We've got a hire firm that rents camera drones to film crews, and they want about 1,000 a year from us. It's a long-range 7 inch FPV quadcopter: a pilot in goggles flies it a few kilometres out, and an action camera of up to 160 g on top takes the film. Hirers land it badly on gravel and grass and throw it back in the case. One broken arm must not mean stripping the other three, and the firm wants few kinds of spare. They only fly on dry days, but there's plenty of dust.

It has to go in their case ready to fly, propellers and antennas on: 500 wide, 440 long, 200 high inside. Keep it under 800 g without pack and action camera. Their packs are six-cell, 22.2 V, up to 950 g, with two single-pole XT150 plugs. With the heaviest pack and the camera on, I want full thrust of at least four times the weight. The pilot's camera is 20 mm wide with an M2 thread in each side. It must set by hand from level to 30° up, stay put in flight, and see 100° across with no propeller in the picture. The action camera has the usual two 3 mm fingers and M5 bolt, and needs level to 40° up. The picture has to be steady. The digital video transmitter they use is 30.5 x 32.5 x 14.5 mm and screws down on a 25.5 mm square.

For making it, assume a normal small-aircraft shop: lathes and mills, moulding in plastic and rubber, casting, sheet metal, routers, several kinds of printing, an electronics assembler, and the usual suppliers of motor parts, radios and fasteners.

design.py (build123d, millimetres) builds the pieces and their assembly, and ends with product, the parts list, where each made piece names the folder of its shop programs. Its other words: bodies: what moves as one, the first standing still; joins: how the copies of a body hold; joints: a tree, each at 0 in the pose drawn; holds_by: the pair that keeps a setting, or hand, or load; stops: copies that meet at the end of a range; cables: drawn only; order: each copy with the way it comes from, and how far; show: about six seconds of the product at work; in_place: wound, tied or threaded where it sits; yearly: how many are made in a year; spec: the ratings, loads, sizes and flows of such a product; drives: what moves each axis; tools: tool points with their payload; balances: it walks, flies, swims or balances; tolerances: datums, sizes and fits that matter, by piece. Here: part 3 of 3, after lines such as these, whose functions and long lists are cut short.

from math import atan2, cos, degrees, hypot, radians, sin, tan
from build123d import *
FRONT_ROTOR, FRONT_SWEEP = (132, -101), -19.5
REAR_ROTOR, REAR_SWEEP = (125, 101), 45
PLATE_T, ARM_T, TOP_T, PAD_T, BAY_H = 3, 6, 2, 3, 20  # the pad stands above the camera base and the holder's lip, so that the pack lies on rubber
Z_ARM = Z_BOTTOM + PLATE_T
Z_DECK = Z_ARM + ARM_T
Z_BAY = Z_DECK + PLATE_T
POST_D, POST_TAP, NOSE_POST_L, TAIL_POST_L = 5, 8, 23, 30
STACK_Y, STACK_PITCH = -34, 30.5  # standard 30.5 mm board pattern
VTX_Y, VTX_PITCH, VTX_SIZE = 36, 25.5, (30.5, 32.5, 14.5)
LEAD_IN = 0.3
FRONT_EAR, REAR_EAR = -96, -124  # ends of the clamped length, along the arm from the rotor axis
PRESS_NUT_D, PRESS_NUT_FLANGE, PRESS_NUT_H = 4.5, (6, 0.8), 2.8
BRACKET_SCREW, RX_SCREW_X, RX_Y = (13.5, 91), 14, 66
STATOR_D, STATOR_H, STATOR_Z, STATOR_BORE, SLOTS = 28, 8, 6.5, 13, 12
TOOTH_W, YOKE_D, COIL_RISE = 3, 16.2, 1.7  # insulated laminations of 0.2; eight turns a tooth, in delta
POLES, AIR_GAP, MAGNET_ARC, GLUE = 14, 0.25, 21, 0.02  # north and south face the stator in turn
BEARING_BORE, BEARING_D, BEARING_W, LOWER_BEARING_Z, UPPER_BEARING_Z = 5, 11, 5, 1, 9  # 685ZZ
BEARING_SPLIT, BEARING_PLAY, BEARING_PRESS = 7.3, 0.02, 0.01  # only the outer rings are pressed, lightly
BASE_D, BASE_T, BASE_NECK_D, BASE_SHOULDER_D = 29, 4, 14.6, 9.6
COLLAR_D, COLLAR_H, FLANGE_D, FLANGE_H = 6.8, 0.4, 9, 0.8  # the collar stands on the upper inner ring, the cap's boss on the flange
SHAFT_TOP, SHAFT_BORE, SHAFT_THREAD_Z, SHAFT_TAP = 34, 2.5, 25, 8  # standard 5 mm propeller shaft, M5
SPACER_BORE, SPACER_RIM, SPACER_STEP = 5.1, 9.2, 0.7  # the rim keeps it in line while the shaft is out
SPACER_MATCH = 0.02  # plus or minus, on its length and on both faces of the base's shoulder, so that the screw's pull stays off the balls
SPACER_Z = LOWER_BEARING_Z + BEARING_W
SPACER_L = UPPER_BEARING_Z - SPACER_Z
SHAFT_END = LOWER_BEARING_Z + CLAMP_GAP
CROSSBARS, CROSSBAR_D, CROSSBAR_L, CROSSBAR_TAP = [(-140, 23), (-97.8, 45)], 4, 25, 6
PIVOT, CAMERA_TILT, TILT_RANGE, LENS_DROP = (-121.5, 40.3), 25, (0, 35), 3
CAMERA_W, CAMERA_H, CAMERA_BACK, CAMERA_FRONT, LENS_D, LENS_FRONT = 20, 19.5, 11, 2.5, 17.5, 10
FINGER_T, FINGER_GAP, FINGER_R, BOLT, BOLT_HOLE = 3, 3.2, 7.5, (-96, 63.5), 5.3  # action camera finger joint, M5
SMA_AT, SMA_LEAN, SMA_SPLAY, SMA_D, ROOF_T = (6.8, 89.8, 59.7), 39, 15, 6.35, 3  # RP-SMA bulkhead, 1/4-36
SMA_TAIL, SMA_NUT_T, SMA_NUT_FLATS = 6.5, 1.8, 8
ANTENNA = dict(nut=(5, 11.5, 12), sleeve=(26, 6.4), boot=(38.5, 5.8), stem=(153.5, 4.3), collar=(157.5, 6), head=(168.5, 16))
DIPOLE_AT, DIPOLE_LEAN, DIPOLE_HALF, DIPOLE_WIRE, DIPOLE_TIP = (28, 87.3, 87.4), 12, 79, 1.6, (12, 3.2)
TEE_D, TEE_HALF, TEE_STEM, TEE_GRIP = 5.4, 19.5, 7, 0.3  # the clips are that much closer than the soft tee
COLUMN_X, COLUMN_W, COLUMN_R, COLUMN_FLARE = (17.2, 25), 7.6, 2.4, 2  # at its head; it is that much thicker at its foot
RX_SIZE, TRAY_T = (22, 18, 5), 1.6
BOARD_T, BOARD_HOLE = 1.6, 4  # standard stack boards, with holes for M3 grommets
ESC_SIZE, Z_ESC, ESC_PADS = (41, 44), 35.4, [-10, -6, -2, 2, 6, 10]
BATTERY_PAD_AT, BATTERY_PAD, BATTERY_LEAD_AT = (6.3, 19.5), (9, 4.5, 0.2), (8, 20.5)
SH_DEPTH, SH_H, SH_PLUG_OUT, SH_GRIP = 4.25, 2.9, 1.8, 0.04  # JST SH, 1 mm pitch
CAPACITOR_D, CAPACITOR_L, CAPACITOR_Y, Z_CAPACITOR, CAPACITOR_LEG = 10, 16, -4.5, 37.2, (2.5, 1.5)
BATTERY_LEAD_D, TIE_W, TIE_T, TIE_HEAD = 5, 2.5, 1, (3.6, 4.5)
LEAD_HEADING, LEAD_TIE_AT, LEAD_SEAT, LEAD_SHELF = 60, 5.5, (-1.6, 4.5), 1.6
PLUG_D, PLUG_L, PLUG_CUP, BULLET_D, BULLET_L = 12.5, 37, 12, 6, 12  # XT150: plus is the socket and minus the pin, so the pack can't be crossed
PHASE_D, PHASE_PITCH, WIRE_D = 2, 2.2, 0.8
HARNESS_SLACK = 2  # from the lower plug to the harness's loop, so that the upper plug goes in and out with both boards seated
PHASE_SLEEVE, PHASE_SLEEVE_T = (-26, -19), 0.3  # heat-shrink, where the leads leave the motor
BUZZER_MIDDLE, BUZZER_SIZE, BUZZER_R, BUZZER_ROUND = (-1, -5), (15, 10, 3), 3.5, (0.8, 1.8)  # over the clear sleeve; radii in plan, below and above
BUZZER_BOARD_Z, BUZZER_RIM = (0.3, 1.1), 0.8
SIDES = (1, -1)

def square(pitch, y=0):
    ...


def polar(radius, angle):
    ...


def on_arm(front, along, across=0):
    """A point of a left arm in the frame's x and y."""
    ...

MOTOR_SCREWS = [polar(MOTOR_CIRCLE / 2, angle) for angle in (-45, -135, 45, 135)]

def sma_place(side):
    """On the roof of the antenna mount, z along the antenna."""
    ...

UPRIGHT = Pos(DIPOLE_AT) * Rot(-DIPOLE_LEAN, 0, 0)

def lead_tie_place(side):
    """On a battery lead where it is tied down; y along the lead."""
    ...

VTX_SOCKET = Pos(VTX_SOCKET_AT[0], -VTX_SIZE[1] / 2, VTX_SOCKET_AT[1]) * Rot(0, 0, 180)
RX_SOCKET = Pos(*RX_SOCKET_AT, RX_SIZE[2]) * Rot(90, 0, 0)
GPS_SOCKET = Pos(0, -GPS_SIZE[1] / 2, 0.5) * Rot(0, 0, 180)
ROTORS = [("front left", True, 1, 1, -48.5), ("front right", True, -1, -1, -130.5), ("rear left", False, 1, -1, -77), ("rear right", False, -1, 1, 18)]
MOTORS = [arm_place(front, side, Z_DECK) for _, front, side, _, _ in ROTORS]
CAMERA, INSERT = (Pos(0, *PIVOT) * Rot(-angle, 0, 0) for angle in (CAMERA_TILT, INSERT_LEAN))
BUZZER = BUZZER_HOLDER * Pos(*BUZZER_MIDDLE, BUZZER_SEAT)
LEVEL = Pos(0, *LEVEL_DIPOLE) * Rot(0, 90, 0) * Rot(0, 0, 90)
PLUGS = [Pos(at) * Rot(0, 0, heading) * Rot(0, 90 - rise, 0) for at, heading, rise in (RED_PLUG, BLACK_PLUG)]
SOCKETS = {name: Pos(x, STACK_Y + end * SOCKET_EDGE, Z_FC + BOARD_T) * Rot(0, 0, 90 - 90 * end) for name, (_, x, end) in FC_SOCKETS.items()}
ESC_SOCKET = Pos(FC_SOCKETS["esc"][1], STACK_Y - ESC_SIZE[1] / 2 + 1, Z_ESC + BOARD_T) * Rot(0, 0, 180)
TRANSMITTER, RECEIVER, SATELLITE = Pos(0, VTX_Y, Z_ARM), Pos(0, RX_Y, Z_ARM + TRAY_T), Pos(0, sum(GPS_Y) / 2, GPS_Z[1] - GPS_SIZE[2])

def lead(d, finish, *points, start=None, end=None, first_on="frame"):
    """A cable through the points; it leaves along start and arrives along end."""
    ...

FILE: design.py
def phase_lead(front, side, k):
    """From the winding along the arm, over the ear and up to its pad. k: -1, 0 or 1 across the arm."""
    v, low, high = k * PHASE_PITCH, Z_DECK + PHASE_D / 2 + 0.05, Z_BAY + PRESS_NUT_FLANGE[1] + PHASE_D / 2 + 0.1
    sweep, end, (bend, radius, turn) = (FRONT_SWEEP, FRONT_EAR, (-104, 11, -70)) if front else (REAR_SWEEP, REAR_EAR, (-138, -14, 45))
    inward, coil = (*polar(1, sweep + 180), 0), Z_DECK + STATOR_Z - COIL_RISE
    cx, cy = on_arm(front, bend, radius)
    dx, dy = polar(radius - v, sweep - 90 + turn)
    pad = STACK_Y + (ESC_PADS[1 + k] if front else ESC_PADS[4 + k])
    points = [((*on_arm(front, -11, v), coil), (*polar(0.55, sweep + 180), -0.83)), *[((*on_arm(front, s, v), Z_DECK + PHASE_D / 2 + PHASE_SLEEVE_T), inward) for s in PHASE_SLEEVE[::-1]],
              ((*on_arm(front, PHASE_SLEEVE[0] - 6, v), low), inward), ((*on_arm(front, end + 9, v), low), inward),
              ((*on_arm(front, end - 3, v), high), inward), ((*on_arm(front, bend, v), high), inward),
              ((cx + dx, cy + dy, high), (*polar(1, sweep + 180 + turn), 0)),
              ((ESC_SIZE[0] / 2 + 0.2, pad, Z_ESC + BOARD_T + 0.9), (-0.8, 0.45, 0.4) if front else (0.3 * k - 0.4, -0.5, 0.35))]
    return {"d": PHASE_D, "finish": "black rubber",
            "through": [["frame", [round(c, 2) for c in (side * p[0], *p[1:])], [round(c, 3) for c in (side * w[0], *w[1:])]] for p, w in points]}


def plug_end(place, x=0):
    """Where a wire leaves a plug; contact 1 lies toward the plug's +x."""
    return (place * Pos(x, SH_PLUG_OUT, 1.5)).position


def ribbon(colours, *points, end, twist=0):
    """Wires side by side at 1 mm pitch, from a plug on the flight controller's rear edge. To a socket that faces it, half a twist keeps the red wire on contact 1."""
    across = [Vector(1, 0, 0).rotate(Axis.Y, -twist * n / (len(points) - 1)) for n in range(len(points))]
    return [lead(WIRE_D, f"{colour} plastic", *[Vector(p) + way * ((len(colours) - 1) / 2 - k) for p, way in zip(points, across)], start=AFT, end=end) for k, colour in enumerate(colours)]


def harness_wire(x, colour):
    """Forward out of the speed controller's plug, round a half circle and back into the flight controller's."""
    low, high = plug_end(ESC_SOCKET, x), plug_end(SOCKETS["esc"], x)
    radius = (high.Z - low.Z) / 2
    loop = [low + Vector(0, -HARNESS_SLACK, radius) + Vector(0, *polar(radius, angle)) for angle in range(270, 89, -45)]
    cable = lead(WIRE_D, f"{colour} plastic", *loop, start=(0, -1, 0), end=AFT)
    first, last = (lead(WIRE_D, cable["finish"], *run)["through"] for run in ((low, loop[0]), (loop[-1], high)))
    return {**cable, "through": [first[0], *cable["through"], last[-1]]}


def battery_lead(side, bow, plug, finish):
    """From its terminal straight through the saddle's trough, then free to the plug."""
    way, seat = Plane(plug).z_dir, lead_tie_place(side)
    runs = [((seat * Pos(0, -LEAD_TIE_AT, 0)).position, (seat * Pos(0, LEAD_SEAT[1], 0)).position), (plug.position, plug.position + way * PLUG_CUP)]
    first, last = (lead(BATTERY_LEAD_D, finish, *run)["through"] for run in runs)
    cable = lead(BATTERY_LEAD_D, finish, runs[0][1], bow, plug.position)
    return {**cable, "through": [*first, cable["through"][1], *last]}


def capacitor_lead(side, finish):
    leg = Vector(side * CAPACITOR_LEG[0], CAPACITOR_Y - CAPACITOR_LEG[1], Z_CAPACITOR)
    pad = Vector(side * (CAPACITOR_LEG[0] + 0.5), STACK_Y + BATTERY_PAD_AT[1], Z_ESC + BOARD_T + BATTERY_PAD[2] + 0.6)
    return lead(1.4, finish, leg, (leg + pad) / 2 + Vector(0, 0, 1.2), pad)


def pigtail(side):
    barrel = sma_place(side) * Pos(0, 0, -SMA_TAIL)
    return lead(1.4, "black rubber", barrel.position, (side * 3.8, 81.6, 50.5), (side * 6, 76, 41), (side * 9, 62, 34), (side * 9, VTX_Y + VTX_SIZE[1] / 2, 33),
                start=Plane(barrel).z_dir * -1, end=(0, -1, 0))


VTX_FRONT, RX_TOP, AFT = VTX_Y - VTX_SIZE[1] / 2, Z_ARM + TRAY_T + RX_SIZE[2], (0, 1, 0)
HARNESS = ["red", "red", "black", "black", "yellow", "green", "white", "white", "white", "white"]
SERIAL = ["red", "black", "yellow", "white"]  # supply, ground, transmit, receive; each unit has supply, ground, receive, transmit on contacts 1 to 4
VIDEO = [*SERIAL, "brown", "grey"]  # and the signal ground and control line of a digital transmitter

# Rails:
#   VBAT  22.2 V (25.2 V full) from a six-cell pack on the two XT150 plugs (150 A; plus a socket, minus a pin), by 10 AWG leads to the speed controller;
#         8 to 13 A in a hover. Full throttle is limited to 40 A a motor and 150 A from the pack. As is usual on such aircraft, this path has no fuse and no switch.
#         The ten-way harness takes 1.1 A at most on to the flight controller, by two 1 A contacts a pole. There each of two 65 V step-down converters
#         has its own fuse and 42 V surge diode, so that a fault in the video supply leaves the aircraft flying. The board warns of a low pack.
#   12 V  1 A behind a 1 A fuse, by the six-way lead: video transmitter, which feeds the camera.
#   5 V   1 A behind a 0.5 A fuse: control receiver and satellite receiver, by the two halves of the eight-way lead; buzzer.
#   3.3 V 0.2 A from its linear regulator: processor, gyroscope, barometer, log memory.
# Motors: each on one 55 A channel of the speed controller, by three 18 AWG leads. They brake electrically and are commutated by back-EMF.
# Throttle, current and telemetry: harness. Camera: its own captive coaxial lead to the transmitter. Antennas: two pigtails to the transmitter, two leads to the receiver.
# Stop: the radio's arming switch, or a lost link, cuts the four throttle signals; pulling a battery plug isolates.
cables = [
    *[phase_lead(front, side, k) for _, front, side, _, _ in ROTORS for k in (-1, 0, 1)],
    battery_lead(1, (21.5, 3.5, 38.3), PLUGS[0], "#e02a14 rubber"),
    battery_lead(-1, (-22, 3.5, 42.3), PLUGS[1], "black rubber"),
    capacitor_lead(1, "#e02a14 rubber"),
    capacitor_lead(-1, "black rubber"),
    *[harness_wire(4.5 - k, colour) for k, colour in enumerate(HARNESS)],
    *ribbon(VIDEO, plug_end(SOCKETS["video"]), (-5, -5.5, 45.5), (-5, 3, 44), (-8, 10.5, 38.5), plug_end(TRANSMITTER * VTX_SOCKET), end=AFT, twist=180),
    *ribbon(SERIAL, plug_end(SOCKETS["radio"], -2), (1, 3, 45.2), (0, 20, 44), (-1.5, 50, 41), plug_end(RECEIVER * RX_SOCKET), end=(0, 0, -1)),
    *ribbon(SERIAL, plug_end(SOCKETS["radio"], 2), (5.1, 3, 45.5), (4, 55, 44), (0, 88, 39.5), plug_end(SATELLITE * GPS_SOCKET), end=AFT, twist=180),
    *[lead(WIRE_D, f"{colour} plastic", plug_end(SOCKETS["buzzer"], 0.5 - k), (-11, -57 - k, 45), (-18, -56.8 - k, 41),
           (BUZZER * Pos(-BUZZER_SIZE[0] / 2, k - 0.5, sum(BUZZER_BOARD_Z) / 2)).position, start=(0, -1, 0), end=(-0.94, -0.33, -0.3)) for k, colour in enumerate(SERIAL[:2])],
    lead(2, "black rubber", (CAMERA * Pos(0, CAMERA_BACK, -LENS_DROP)).position, (0, -104, 32), (2, -93, 35), (3, -80, 35), (3, -62, 32.8), (5.5, -28, 32.6),
         (5.6, -12, 34.1), (5.8, -2, 34.1), (5.8, 8, 34.1), (5.8, VTX_FRONT, 31), start=(0, *polar(1, -CAMERA_TILT)), end=AFT, first_on="camera"),
    *[pigtail(side) for side in SIDES],
    lead(1.1, "black rubber", (UPRIGHT * Pos(-TEE_STEM, 0, 0)).position, (UPRIGHT * Pos(COLUMN_X[0] - DIPOLE_AT[0] - 1.5, 0, 0)).position, (13.4, 90.5, 83), (18, 92, 74), (20, 90.5, 61), (18.5, 91, 48), (6, 87, 36), (5, RX_Y + 5, RX_TOP),
         start=(-1, 0, 0), end=(0, -0.7, -0.7)),
    lead(1.1, "black rubber", (LEVEL * Pos(-TEE_STEM, 0, 0)).position, (-2, 82, 31), (-5, RX_Y + 5, RX_TOP), start=(0, -1, 0), end=(0, -0.8, -0.6)),
]


# ================================================================ product
def copies(name, *numbers):
    return [f"{name}-{n}" for n in (numbers if len(numbers) > 1 else range(1, numbers[0] + 1))]


def put(names, way, travel=30):
    return {"put": [names] if isinstance(names, str) else names, "from": [round(v, 4) for v in way], "travel": travel}


def thread(male, d, pitch, start, end):
    return {"male": male, "d": d, "pitch": pitch, "from": list(start) if isinstance(start, tuple) else [0, 0, start], "to": list(end) if isinstance(end, tuple) else [0, 0, end]}


def made(folder, material, finish, **more):
    return {"folder": folder, "material": material, "finish": finish, **more}


def unit(name, material, finish, grams, **more):
    return {"bought": name, "material": material, "finish": finish, "grams": grams, **more}


def tapped_ends(d, pitch, length, depth):
    return [thread(False, d, pitch, 0, depth), thread(False, d, pitch, length, length - depth)]


def screw(name, finish="blackened steel"):
    return {"bought": name, "finish": finish}


def magnets(n, poles=("North", "South")):
    return [f"{pole} magnet-{POLES // 2 * (n - 1) + k + 1}" for pole in poles for k in range(POLES // 2)]


ABOVE, BELOW, LEFT, RIGHT, AHEAD = (0, 0, 1), (0, 0, -1), (1, 0, 0), (-1, 0, 0), (0, -1, 0)
PROPELLERS = ["Propeller CCW-1", "Propeller CW-1", "Propeller CW-2", "Propeller CCW-2"]
GUARDS = ["Arm guard A-1", "Arm guard B-1", "Arm guard B-2", "Arm guard A-2"]
ARMS = ["Front arm-1", "Front arm-2", "Rear arm-1", "Rear arm-2"]
FOUR = range(1, 5)
FC_PARTS = ["USB socket-1", "Harness socket-1", "Buzzer socket-1", "Video socket-1", "Radio socket-1"]
PLUGGED = [("Harness plug-1", "Speed controller socket-1"), ("Harness plug-2", "Harness socket-1"), ("Buzzer plug-1", "Buzzer socket-1"), ("Video plug-1", "Video socket-1"),
           ("Video plug-2", "Video transmitter-1"), ("Radio plug-1", "Radio socket-1"), ("Lead plug-1", "Control receiver-1"), ("Lead plug-2", "Satellite receiver-1")]
THREADLOCKED = [
    *zip([*copies("Stack screw", 4), *copies("Arm screw", 4), *copies("Cage screw", 2)], copies("Press nut", 10)),
    *zip([*copies("Root screw", 4), *copies("Standoff screw", 4)], [*copies("Bay standoff", 4), *copies("Nose standoff", 2), *copies("Tail standoff", 2)]),
    *zip([*copies("Wide head screw", 4), *copies("Top screw", 3), "Holder screw-1"], [*copies("Nose standoff", 2), *copies("Bay standoff", 4), *copies("Tail standoff", 2, 1)]),
    *zip(copies("Crossbar screw", 4), copies("Crossbar", 1, 2, 1, 2)),
    *zip(copies("Motor screw", 16), [base for base in copies("Motor base", 4) for _ in MOTOR_SCREWS]),
    *zip(copies("Shaft screw", 4), copies("Motor shaft", 4)),
    *zip(copies("Socket nut", 2), copies("Antenna socket", 2)),
    *[(name, "Video transmitter-1") for name in copies("Transmitter screw", 4)],
]


def motor_steps(n):
    """Once its glue has cured, the bell is spun and balanced to G6.3 with epoxy on the ring's ledge under the magnets."""
    lower, upper = 2 * n - 1, 2 * n
    return [{"group": f"bell {n}", "steps": [{"put": [f"Bell cap-{n}"]}, put(f"Motor shaft-{n}", BELOW), put(f"Flux ring-{n}", BELOW),
                                             put(magnets(n, ["North"]), BELOW), put(magnets(n, ["South"]), BELOW)]},
            {"group": f"motor {n}", "steps": [
                {"put": [f"Motor base-{n}"]},
                put([f"Bearing outer ring-{lower}", f"Bearing inner ring-{lower}"], BELOW), put(f"Bearing spacer-{n}", ABOVE),
                put([f"Bearing outer ring-{upper}", f"Bearing inner ring-{upper}"], ABOVE),
                put([f"Stator core-{n}", f"Stator winding-{n}"], ABOVE), put(f"@bell {n}", ABOVE),
                put(f"Shaft washer-{n}", BELOW), put(f"Shaft screw-{n}", BELOW)]},
            put(f"@motor {n}", ABOVE), {"put": [f"Lead sleeve-{n}"], "in_place": "threaded"}, put(GUARDS[n - 1], BELOW), put(copies("Motor screw", *range(4 * n - 3, 4 * n + 1)), BELOW)]


def antenna_steps(n):
    way = Plane(sma_place(SIDES[n - 1])).z_dir
    return [put([f"Video antenna-{n}", f"Antenna element-{n}", f"Antenna cap-{n}"], way)]


PHENOLIC, CARBON = "phenolic laminate", "carbon fibre"
PRINTED = "PA12"
ALLOY, SHAFT_STEEL = "aluminium 7075-T6", "alloy steel 42CrMo4"  # the steel is used as sold, about 30 HRC
WEAVE, BLACK_PRINT, RED_PRINT, ANODISED, SMOKE = "#222326 plastic", "#1b1b20 plastic", "#d8140f plastic", "#26272b anodised", "#6c6c6b smoked translucent plastic"
STATOR, CAMERA_UNIT, ESC_UNIT = "wound stator 2808, 12 slots, 1250 KV, 25.2 V 40 A", "digital FPV camera 20 mm, 5 V 1 W", "four-in-one speed controller 55 A, 6S, with current limit, 30.5 x 30.5"
BUZZER_UNIT = "lost-model buzzer 5 V 40 mA, in a clear sleeve"
AERIAL, SHORT_WEBBING, LONG_WEBBING = "video antenna 5.8 GHz, circular, RP-SMA, 165 long", "battery strap 20 x 260 with steel buckle", "battery strap 20 x 300 with steel buckle"

product = {
    "name": "Long-range 7 inch FPV camera quadcopter",
    "yearly": 1000,
    "pieces": {
        "Bottom plate": made("bottom_plate", PHENOLIC, WEAVE),
        "Counter plate": made("counter_plate", PHENOLIC, WEAVE),
        "Top plate": made("top_plate", PHENOLIC, WEAVE),
        "Front arm": made("front_arm", CARBON, WEAVE),
        "Rear arm": made("rear_arm", CARBON, WEAVE),
        "Bay standoff": made("bay_standoff", ALLOY, ANODISED, threads=tapped_ends(3, 0.5, BAY_H, POST_TAP)),
        "Nose standoff": made("nose_standoff", ALLOY, ANODISED, threads=tapped_ends(3, 0.5, NOSE_POST_L, POST_TAP)),
        "Tail standoff": made("tail_standoff", ALLOY, ANODISED, threads=tapped_ends(3, 0.5, TAIL_POST_L, POST_TAP)),
        "Crossbar": made("crossbar", ALLOY, ANODISED, threads=tapped_ends(2, 0.4, CROSSBAR_L, CROSSBAR_TAP)),
        "Left cage plate": made("cage_plate_left", ALLOY, ANODISED),
        "Right cage plate": made("cage_plate_right", ALLOY, ANODISED),
        "Left camera insert": made("camera_insert_left", "silicone", "black rubber"),
        "Right camera insert": made("camera_insert_right", "silicone", "black rubber"),
        "Left cheek": made("cheek_left", PRINTED, BLACK_PRINT),
        "Right cheek": made("cheek_right", PRINTED, BLACK_PRINT),
        "Action camera base": made("action_mount", "TPU", BLACK_PRINT),
        "Mount sleeve": made("mount_sleeve", ALLOY, "aluminium"),
        "Arm guard A": made("arm_guard_a", PRINTED, RED_PRINT),
        "Arm guard B": made("arm_guard_b", PRINTED, RED_PRINT),
        "Antenna mount": made("antenna_mount", PRINTED, RED_PRINT),
        "Upright holder": made("upright_holder", PRINTED, RED_PRINT),
        "Tail bracket": made("tail_bracket", PRINTED, BLACK_PRINT),
        "Satellite holder": made("gps_holder", PRINTED, BLACK_PRINT),
        "Receiver holder": made("receiver_holder", PRINTED, BLACK_PRINT),
        "Buzzer holder": made("buzzer_holder", PRINTED, BLACK_PRINT),
        "Lead saddle": made("lead_saddle", PRINTED, BLACK_PRINT),
        "Wire cover": made("wire_cover", "PC", "#3d3b39 plastic"),
        "Battery pad": made("battery_pad", "rubber", "#26272a rubber"),
        "Motor base": made("motor_base", ALLOY, ANODISED, threads=[thread(False, 3, 0.5, (x, y, 0), (x, y, BASE_T)) for x, y in MOTOR_SCREWS]),
        "Bell cap": made("bell_cap", ALLOY, "#b81a16 anodised"),
        "Flux ring": made("flux_ring", "mild steel S235", "#2c2d30 paint"),
        "Motor shaft": made("motor_shaft", SHAFT_STEEL, "nickel",
                            threads=[thread(True, 5, 0.8, SHAFT_TOP, SHAFT_THREAD_Z), thread(False, 3, 0.5, SHAFT_END, SHAFT_END + SHAFT_TAP)]),
        "Bearing spacer": made("bearing_spacer", ALLOY, "aluminium"),
        "Propeller CCW": made("propeller_ccw", "PC", SMOKE),
        "Propeller CW": made("propeller_cw", "PC", SMOKE),
        "Flight controller": made("flight_controller", "FR4", "#15171a plastic"),
        "Stator core": unit(STATOR, "electrical steel", "#2a2d2c paint", 16),
        "Stator winding": unit(STATOR, "copper", "#5c2a16 enamel paint", 11),
        "North magnet": unit("arc magnet N52SH, 31 x 28.5 x 8, 21 degrees, north inside", "neodymium", "nickel", 0.44),
        "South magnet": unit("arc magnet N52SH, 31 x 28.5 x 8, 21 degrees, south inside", "neodymium", "nickel", 0.44),
        "Bearing outer ring": screw("BEARING 685", "steel"),
        "Bearing inner ring": screw("BEARING 685", "steel"),
        "Shaft washer": screw("ISO7089 M3", "stainless steel"),
        "Propeller nut": unit("low flanged nylon-insert lock nut M5, aluminium", "aluminium", "#141416 paint", 0.65, threads=[thread(False, 5, 0.8, 0, 5.4)]),
        "Press nut": unit("knurled press nut M3 for laminate", "steel", "blackened steel", 0.33, threads=[thread(False, 3, 0.5, -PRESS_NUT_H, PRESS_NUT_FLANGE[1])]),
        "Arm screw": screw("ISO7380 M3x12"),
        "Stack screw": screw("ISO7380 M3x30", "stainless steel"),
        "Root screw": screw("ISO7380 M3x16"),
        "Standoff screw": screw("ISO7380 M3x8"),
        "Cage screw": screw("ISO7380 M3x8"),
        "Top screw": screw("ISO7380 M3x8", "stainless steel"),
        "Holder screw": screw("ISO7380 M3x10", "stainless steel"),
        "Motor screw": unit("button head hexagon socket screw M3 x 11, as sold for 6 mm arms", "steel", "blackened steel", 0.75, threads=[thread(True, 3, 0.5, 0, -11)]),
        "Shaft screw": screw("ISO7380 M3x6"),
        "Action camera bolt": screw("ISO7380 M5x20", "stainless steel"),  # finger-tight in the empty fork; it is tightened only on a camera's two fingers
        "Transmitter screw": screw("ISO4762 M1.6x6"),
        "Satellite holder screw": screw("TAPPING 2.2x13", "stainless steel"),
        "Bracket screw": screw("TAPPING 2.2x9.5", "stainless steel"),
        "Receiver holder screw": screw("TAPPING 2.2x9.5", "stainless steel"),
        "Stack nut": screw("ISO10511 M3", "brass"),
        "Wide head screw": unit("wide-head hexagon socket screw M3 x 8", "stainless steel", "stainless steel", 0.7, threads=[thread(True, 3, 0.5, 0, -8)]),
        "Crossbar screw": unit("wide-head hexagon socket screw M2 x 6", "stainless steel", "stainless steel", 0.25, threads=[thread(True, 2, 0.4, 0, -6)]),
        "Camera screw": unit("low head hexagon socket screw M2 x 6 with thread-lock patch", "steel", "dark grey paint", 0.2, threads=[thread(True, 2, 0.4, 0, -6)]),
        "Insert screw": unit("low head hexagon socket screw M2 x 3 with thread-lock patch", "steel", "dark grey paint", 0.14, threads=[thread(True, 2, 0.4, 0, -3)]),
        "Insert nut": screw("ISO4035 M2"),
        "Action camera nut": unit("serrated flange nut M5, class 8, zinc plated, DIN 6923", "steel", "zinc steel", 2.1, threads=[thread(False, 5, 0.8, 0, 5)]),
        "Front strap": unit(SHORT_WEBBING, "fabric", "#202124 fabric", 6, flexible=True),
        "Front buckle": unit(SHORT_WEBBING, "steel", "blackened steel", 0.8),
        "Rear strap": unit(LONG_WEBBING, "fabric", "#202124 fabric", 7, flexible=True),
        "Rear buckle": unit(LONG_WEBBING, "steel", "blackened steel", 0.8),
        "Camera": unit(CAMERA_UNIT, "aluminium", "#1d1e22 paint", 7.8,
                       threads=[thread(False, 2, 0.4, (side * CAMERA_W / 2, 0, 0), (side * (CAMERA_W / 2 - 4.5), 0, 0)) for side in SIDES]),
        "Camera lens": unit(CAMERA_UNIT, "glass", "#0b1418 plastic", 0.5),
        "Video transmitter": unit("digital video transmitter 5.8 GHz, 7.4 to 26.4 V 11 W with its camera, 25.5 x 25.5", "aluminium", "#34363a paint", 28,
                                  threads=[thread(False, 1.6, 0.35, (x, y, 0), (x, y, 4)) for x, y in square(VTX_PITCH)]),
        "Antenna socket": unit("RP-SMA front-mount bulkhead jack with pigtail", "brass", "gold", 2.6, threads=[thread(True, SMA_D, 0.706, 9, SMA_NUT_T), thread(True, SMA_D, 0.706, 0.7 - SMA_TAIL, 0)]),
        "Socket nut": unit("RP-SMA bulkhead nut 1/4-36", "brass", "gold", 0.4, threads=[thread(False, SMA_D, 0.706, 0, SMA_NUT_T)]),
        "Video antenna": unit(AERIAL, "coaxial cable", "#18181a plastic", 8, threads=[thread(False, SMA_D, 0.706, ANTENNA["nut"][0], 9)]),
        "Antenna element": unit(AERIAL, "copper on film", "#22262c plastic", 0.8),
        "Antenna cap": unit(AERIAL, "PC", "clear", 0.8),
        "Upright dipole": unit("T dipole antenna 900 MHz, U.FL lead", "TPE", "#18181a plastic", 3.5),
        "Level dipole": unit("T dipole antenna 900 MHz with U.FL lead", "TPE", "#18181a plastic", 3.5),
        "Satellite receiver": unit("satellite receiver module 18 x 18, 5 V 50 mA", "FR4", "#2a2a2c plastic", 5),
        "Control receiver": unit("diversity control receiver 900 MHz, 5 V 100 mA, sleeved", "FR4", "#1d1e22 plastic", 2.5),
        "Buzzer": unit(BUZZER_UNIT, "FR4", "#e6e1dc plastic", 0.3),
        "Buzzer can": unit(BUZZER_UNIT, "PBT", "#1b1c20 plastic", 0.6),
        "Buzzer chip": unit(BUZZER_UNIT, "epoxy", "#b98a45 plastic", 0.1),
        "Buzzer sleeve": unit(BUZZER_UNIT, "PVC", "clear", 0.3),
        "Cable tie": unit("cable tie 2.5 x 100, nylon, 80 N", "nylon", "black plastic", 0.25, flexible=True),
        "Lead tie": unit("cable tie 2.5 x 100, nylon, 80 N", "nylon", "black plastic", 0.1, flexible=True),
        "Lead sleeve": unit("heat-shrink sleeve 6.4 x 7", "polyolefin", "black plastic", 0.04, flexible=True),
        "Speed controller": unit(ESC_UNIT, "FR4", "#15171a plastic", 14),
        "Phase pads": unit(ESC_UNIT, "solder", "tin", 0.5),
        "Battery terminal": unit(ESC_UNIT, "solder", "tin", 0.06),
        "Speed controller socket": unit(ESC_UNIT, "nylon", "#e8e2d0 plastic", 0.2),
        "Capacitor": unit("low-ESR electrolytic capacitor 470 uF 35 V, 10 x 16", "aluminium", "#15151a plastic", 2),
        "Lower grommet": unit("board grommet M3 x 7.8, silicone", "silicone", "#1f8fd0 rubber", 0.2),
        "Upper grommet": unit("board grommet M3 x 4.8, silicone", "silicone", "#d08a1c rubber", 0.12),
        "USB socket": unit("USB-C receptacle, 16 pins", "stainless steel", "stainless steel", 0.7),
        "Harness socket": unit("JST SH socket SM10B-SRSS-TB", "nylon", "#e8e2d0 plastic", 0.25),
        "Buzzer socket": unit("JST SH socket SM02B-SRSS-TB", "nylon", "#e8e2d0 plastic", 0.06),
        "Video socket": unit("JST SH socket SM06B-SRSS-TB", "nylon", "#e8e2d0 plastic", 0.15),
        "Radio socket": unit("JST SH socket SM08B-SRSS-TB", "nylon", "#e8e2d0 plastic", 0.2),
        "Harness plug": unit("JST SH plug SHR-10V-S", "nylon", "white plastic", 0.12),
        "Video plug": unit("JST SH plug SHR-06V-S", "nylon", "white plastic", 0.08),
        "Radio plug": unit("JST SH plug SHR-08V-S", "nylon", "white plastic", 0.1),
        "Buzzer plug": unit("JST SH plug SHR-02V-S", "nylon", "white plastic", 0.03),
        "Lead plug": unit("JST SH plug SHR-04V-S", "nylon", "white plastic", 0.05),
        "Red battery plug": unit("battery plug XT150, female, red, 150 A", "nylon", "#e01410 plastic", 2.6),
        "Red plug contact": unit("battery plug XT150, female, red, 150 A", "brass", "gold", 4),
        "Black battery plug": unit("battery plug XT150, male, black, 150 A", "nylon", "#18181a plastic", 2.6),
        "Black plug contact": unit("battery plug XT150, male, black, 150 A", "brass", "gold", 4),
    },
    "bodies": {
        "frame": ["Bottom plate-1"],
        **{f"{rotor[0]} rotor": [f"Motor shaft-{n}", f"Bell cap-{n}", f"Flux ring-{n}", *magnets(n), f"Bearing spacer-{n}", f"Shaft washer-{n}", f"Shaft screw-{n}",
                                 *copies("Bearing inner ring", 2 * n - 1, 2 * n), PROPELLERS[n - 1], f"Propeller nut-{n}"] for n, rotor in zip(FOUR, ROTORS)},
        "camera": ["Camera-1", "Camera lens-1", *copies("Camera screw", 2)],
    },
    "joins": [
        *[[nut, "Counter plate-1", "press"] for nut in copies("Press nut", 10)],
        *[[f"Wire cover-{n}", ARMS[n - 1], "glue"] for n in FOUR],
        *[[f"Stator core-{n}", f"Motor base-{n}", "glue"] for n in FOUR],
        *[[ring, f"Motor base-{n}", "press"] for n in FOUR for ring in copies("Bearing outer ring", 2 * n - 1, 2 * n)],
        *[[f"Motor shaft-{n}", f"Bell cap-{n}", "press"] for n in FOUR],
        *[[f"Flux ring-{n}", f"Bell cap-{n}", "glue"] for n in FOUR],
        *[[*pair, "glue"] for pair in THREADLOCKED],
        *[[magnet, f"Flux ring-{n}", "glue"] for n in FOUR for magnet in magnets(n)],
        ["Left camera insert-1", "Left cage plate-1", "press"], ["Right camera insert-1", "Right cage plate-1", "press"],
        ["Battery pad-1", "Top plate-1", "glue"],
        ["Front strap-1", "Top plate-1", "tie"], ["Rear strap-1", "Top plate-1", "tie"],
        ["Upright dipole-1", "Upright holder-1", "snap"], ["Level dipole-1", "Tail bracket-1", "snap"],
        ["Satellite receiver-1", "Satellite holder-1", "glue"], ["Control receiver-1", "Receiver holder-1", "glue"],
        ["Capacitor-1", "Lead saddle-1", "glue"], ["Lead saddle-1", "Counter plate-1", "glue"],
        *[[tie, "Lead saddle-1", "tie"] for tie in copies("Lead tie", 2)],
        *[[part, "Flight controller-1", "solder"] for part in FC_PARTS],
        *[[*pair, "press"] for pair in PLUGGED],
        *[["Cable tie-1", held, "tie"] for held in ("Buzzer sleeve-1", "Buzzer holder-1", "Counter plate-1")],
    ],
    "joints": [
        *[{"name": rotor[0], "type": "hinge", "on": "frame", "moves": f"{rotor[0]} rotor", "at": [*place.position], "axis": [0, 0, rotor[3]]} for rotor, place in zip(ROTORS, MOTORS)],
        {"name": "camera tilt", "type": "hinge", "on": "frame", "moves": "camera", "at": [0, *PIVOT], "axis": [-1, 0, 0],
         "range": [end - CAMERA_TILT for end in TILT_RANGE], "holds_by": ["Left camera insert-1", "Camera-1"]},  # a finger sets it against the friction of both inserts
    ],
    "stops": [{"joint": "camera tilt", "at": end - CAMERA_TILT, "between": ["Camera-1", "Left camera insert-1"]} for end in TILT_RANGE],
    # 1250 rpm a volt: 0.0076 N m an ampere, 20 A lasting and 40 A peak; 27,750 rpm on 22.2 V without load
    "drives": [{"joint": rotor[0], "by": [f"Stator core-{n}", f"Flux ring-{n}"], "rated": 0.15, "peak": 0.3, "speed": 166500} for n, rotor in zip(FOUR, ROTORS)],
    "tools": [{"on": "Action camera base-1", "at": [0, *BOLT], "payload_kg": 0.16}],  # an action camera; it and the pack are the pilot's own
    "balances": True,
    "tolerances": {
        "Motor base": {"datums": [[*polar(BASE_D / 2 - 1, 45), 0], [(BEARING_D - BEARING_PRESS) / 2, 0, SPACER_Z / 2]],
                       "features": [{"at": [(BASE_SHOULDER_D + BEARING_D) / 4, 0, z], "place": SPACER_MATCH} for z in (SPACER_Z, UPPER_BEARING_Z)]},
        "Bearing spacer": {"datums": [[COLLAR_D / 2 - LEAD_IN, 0, 0], [SPACER_BORE / 2, 0, SPACER_L / 2]],
                           "features": [{"at": [COLLAR_D / 2 - LEAD_IN, 0, SPACER_L], "place": SPACER_MATCH}]},
    },
    "cables": cables,
    "order": [
        {"put": ["Bottom plate-1"]}, put(copies("Root screw", 4), BELOW),  # they stand up through the plate, as pilots for the arms and the counter plate
        *[put(arm, ABOVE) for arm in ARMS],
        {"group": "counter plate", "steps": [{"put": ["Counter plate-1"]}, put(copies("Press nut", 10), ABOVE)]},
        put("@counter plate", ABOVE), put(copies("Bay standoff", 4), ABOVE), put(copies("Arm screw", 4), BELOW), put(copies("Stack screw", 4), BELOW, 40),
        put(copies("Standoff screw", 3, 4), BELOW), put(copies("Tail standoff", 2), ABOVE),
        {"group": "left cage", "steps": [{"put": ["Left cage plate-1"]}, put("Left camera insert-1", RIGHT), put("Insert nut-1", RIGHT), put("Insert screw-1", LEFT)]},
        {"group": "right cage", "steps": [{"put": ["Right cage plate-1"]}, put("Right camera insert-1", LEFT), put("Insert nut-2", LEFT), put("Insert screw-2", RIGHT)]},
        {"group": "cage", "steps": [
            {"put": ["@left cage"]}, put(copies("Crossbar", 2), RIGHT), put(["Camera-1", "Camera lens-1"], RIGHT), put("@right cage", RIGHT),
            put([*copies("Crossbar screw", 1, 2), "Camera screw-1"], LEFT), put([*copies("Crossbar screw", 3, 4), "Camera screw-2"], RIGHT),
            put(copies("Standoff screw", 1, 2), BELOW), put(copies("Nose standoff", 2), ABOVE)]},
        put("@cage", AHEAD, 40), put(copies("Cage screw", 2), BELOW), put(["Left cheek-1", "Right cheek-1"], ABOVE, 40),
        *[step for n in FOUR for step in motor_steps(n)],
        {"group": "speed controller", "steps": [
            {"put": ["Speed controller-1", *copies("Phase pads", 2), *copies("Battery terminal", 2), "Speed controller socket-1"]},
            put(copies("Lower grommet", 4), ABOVE), put("Harness plug-1", AHEAD)]},
        put("Lead saddle-1", ABOVE), put("@speed controller", ABOVE), put("Capacitor-1", ABOVE), put(copies("Wire cover", 4), ABOVE),
        put(["Red battery plug-1", "Red plug contact-1"], ABOVE), put(["Black battery plug-1", "Black plug contact-1"], ABOVE), {"put": copies("Lead tie", 2), "in_place": "tied"},
        {"group": "flight controller", "steps": [
            {"put": ["Flight controller-1"]}, put(FC_PARTS, ABOVE), put(copies("Upper grommet", 4), ABOVE),
            put("Buzzer plug-1", AHEAD), put(["Video plug-1", "Radio plug-1"], AFT)]},
        put("@flight controller", ABOVE), put(copies("Stack nut", 4), ABOVE), {"put": ["Harness plug-2"], "path": [[0, -3.2, 0], [0, 0, 30]]},
        put("Video transmitter-1", ABOVE), put(copies("Transmitter screw", 4), BELOW), {"put": ["Video plug-2"], "path": [[0, -3.2, 0], [0, 0, 30]]},
        put("Receiver holder-1", ABOVE), put(copies("Receiver holder screw", 2), BELOW), put("Control receiver-1", ABOVE), put("Lead plug-1", ABOVE),
        put("Tail bracket-1", ABOVE, 40), put(copies("Bracket screw", 2), BELOW), put("Level dipole-1", ABOVE),
        put("Satellite holder-1", ABOVE), put(copies("Satellite holder screw", 1, 2), LEFT), put(copies("Satellite holder screw", 3, 4), RIGHT),
        put("Satellite receiver-1", ABOVE), {"put": ["Lead plug-2"], "path": [[0, -3.2, 0], [0, 0, 30]]},
        put("Buzzer holder-1", ABOVE), put(["Buzzer-1", "Buzzer can-1", "Buzzer chip-1", "Buzzer sleeve-1"], ABOVE), {"put": ["Cable tie-1"], "in_place": "tied"},
        put("Top plate-1", ABOVE), put("Action camera base-1", ABOVE), put(copies("Mount sleeve", 4), ABOVE), put(copies("Wide head screw", 4), ABOVE),
        put("Action camera bolt-1", LEFT), put("Action camera nut-1", RIGHT),
        {"group": "antenna mount", "steps": [{"put": ["Antenna mount-1"]}, *[step for n, side in zip((1, 2), SIDES) for step in (
            put(f"Socket nut-{n}", Plane(sma_place(side)).y_dir, 20), put(f"Antenna socket-{n}", Plane(sma_place(side)).z_dir))]]},
        put("@antenna mount", ABOVE), put("Upright holder-1", ABOVE), put(copies("Top screw", 3), ABOVE), put("Holder screw-1", ABOVE),
        put("Upright dipole-1", LEFT, 12), *antenna_steps(1), *antenna_steps(2),
        put("Battery pad-1", ABOVE),
        {"put": ["Front strap-1", "Front buckle-1"], "in_place": "threaded"}, {"put": ["Rear strap-1", "Rear buckle-1"], "in_place": "threaded"},
        put(PROPELLERS, ABOVE), put(copies("Propeller nut", 4), ABOVE),
    ],
    "show": [
        {"move": {"camera tilt": TILT_RANGE[0] - CAMERA_TILT}, "seconds": 0.8},
        {"move": {"camera tilt": TILT_RANGE[1] - CAMERA_TILT}, "seconds": 0.8},
        {"move": {"camera tilt": 0, **{rotor[0]: 360 for rotor in ROTORS}}, "seconds": 1.4},
        {"move": {rotor[0]: 2880 for rotor in ROTORS}, "seconds": 3, "steady": True},
    ],
    "spec": {"grams": 760,
             "volts": 22.2,
             "loads": [*[{"on": f"Motor base-{n}", "newtons": 23, "way": [0, 0, 1]} for n in (1, 3)],  # full thrust; the right arms are the same pieces under the same load
                       {"on": "Battery pad-1", "newtons": 47, "way": [0, 0, -1]}]},  # a pack of 950 g under that thrust
}
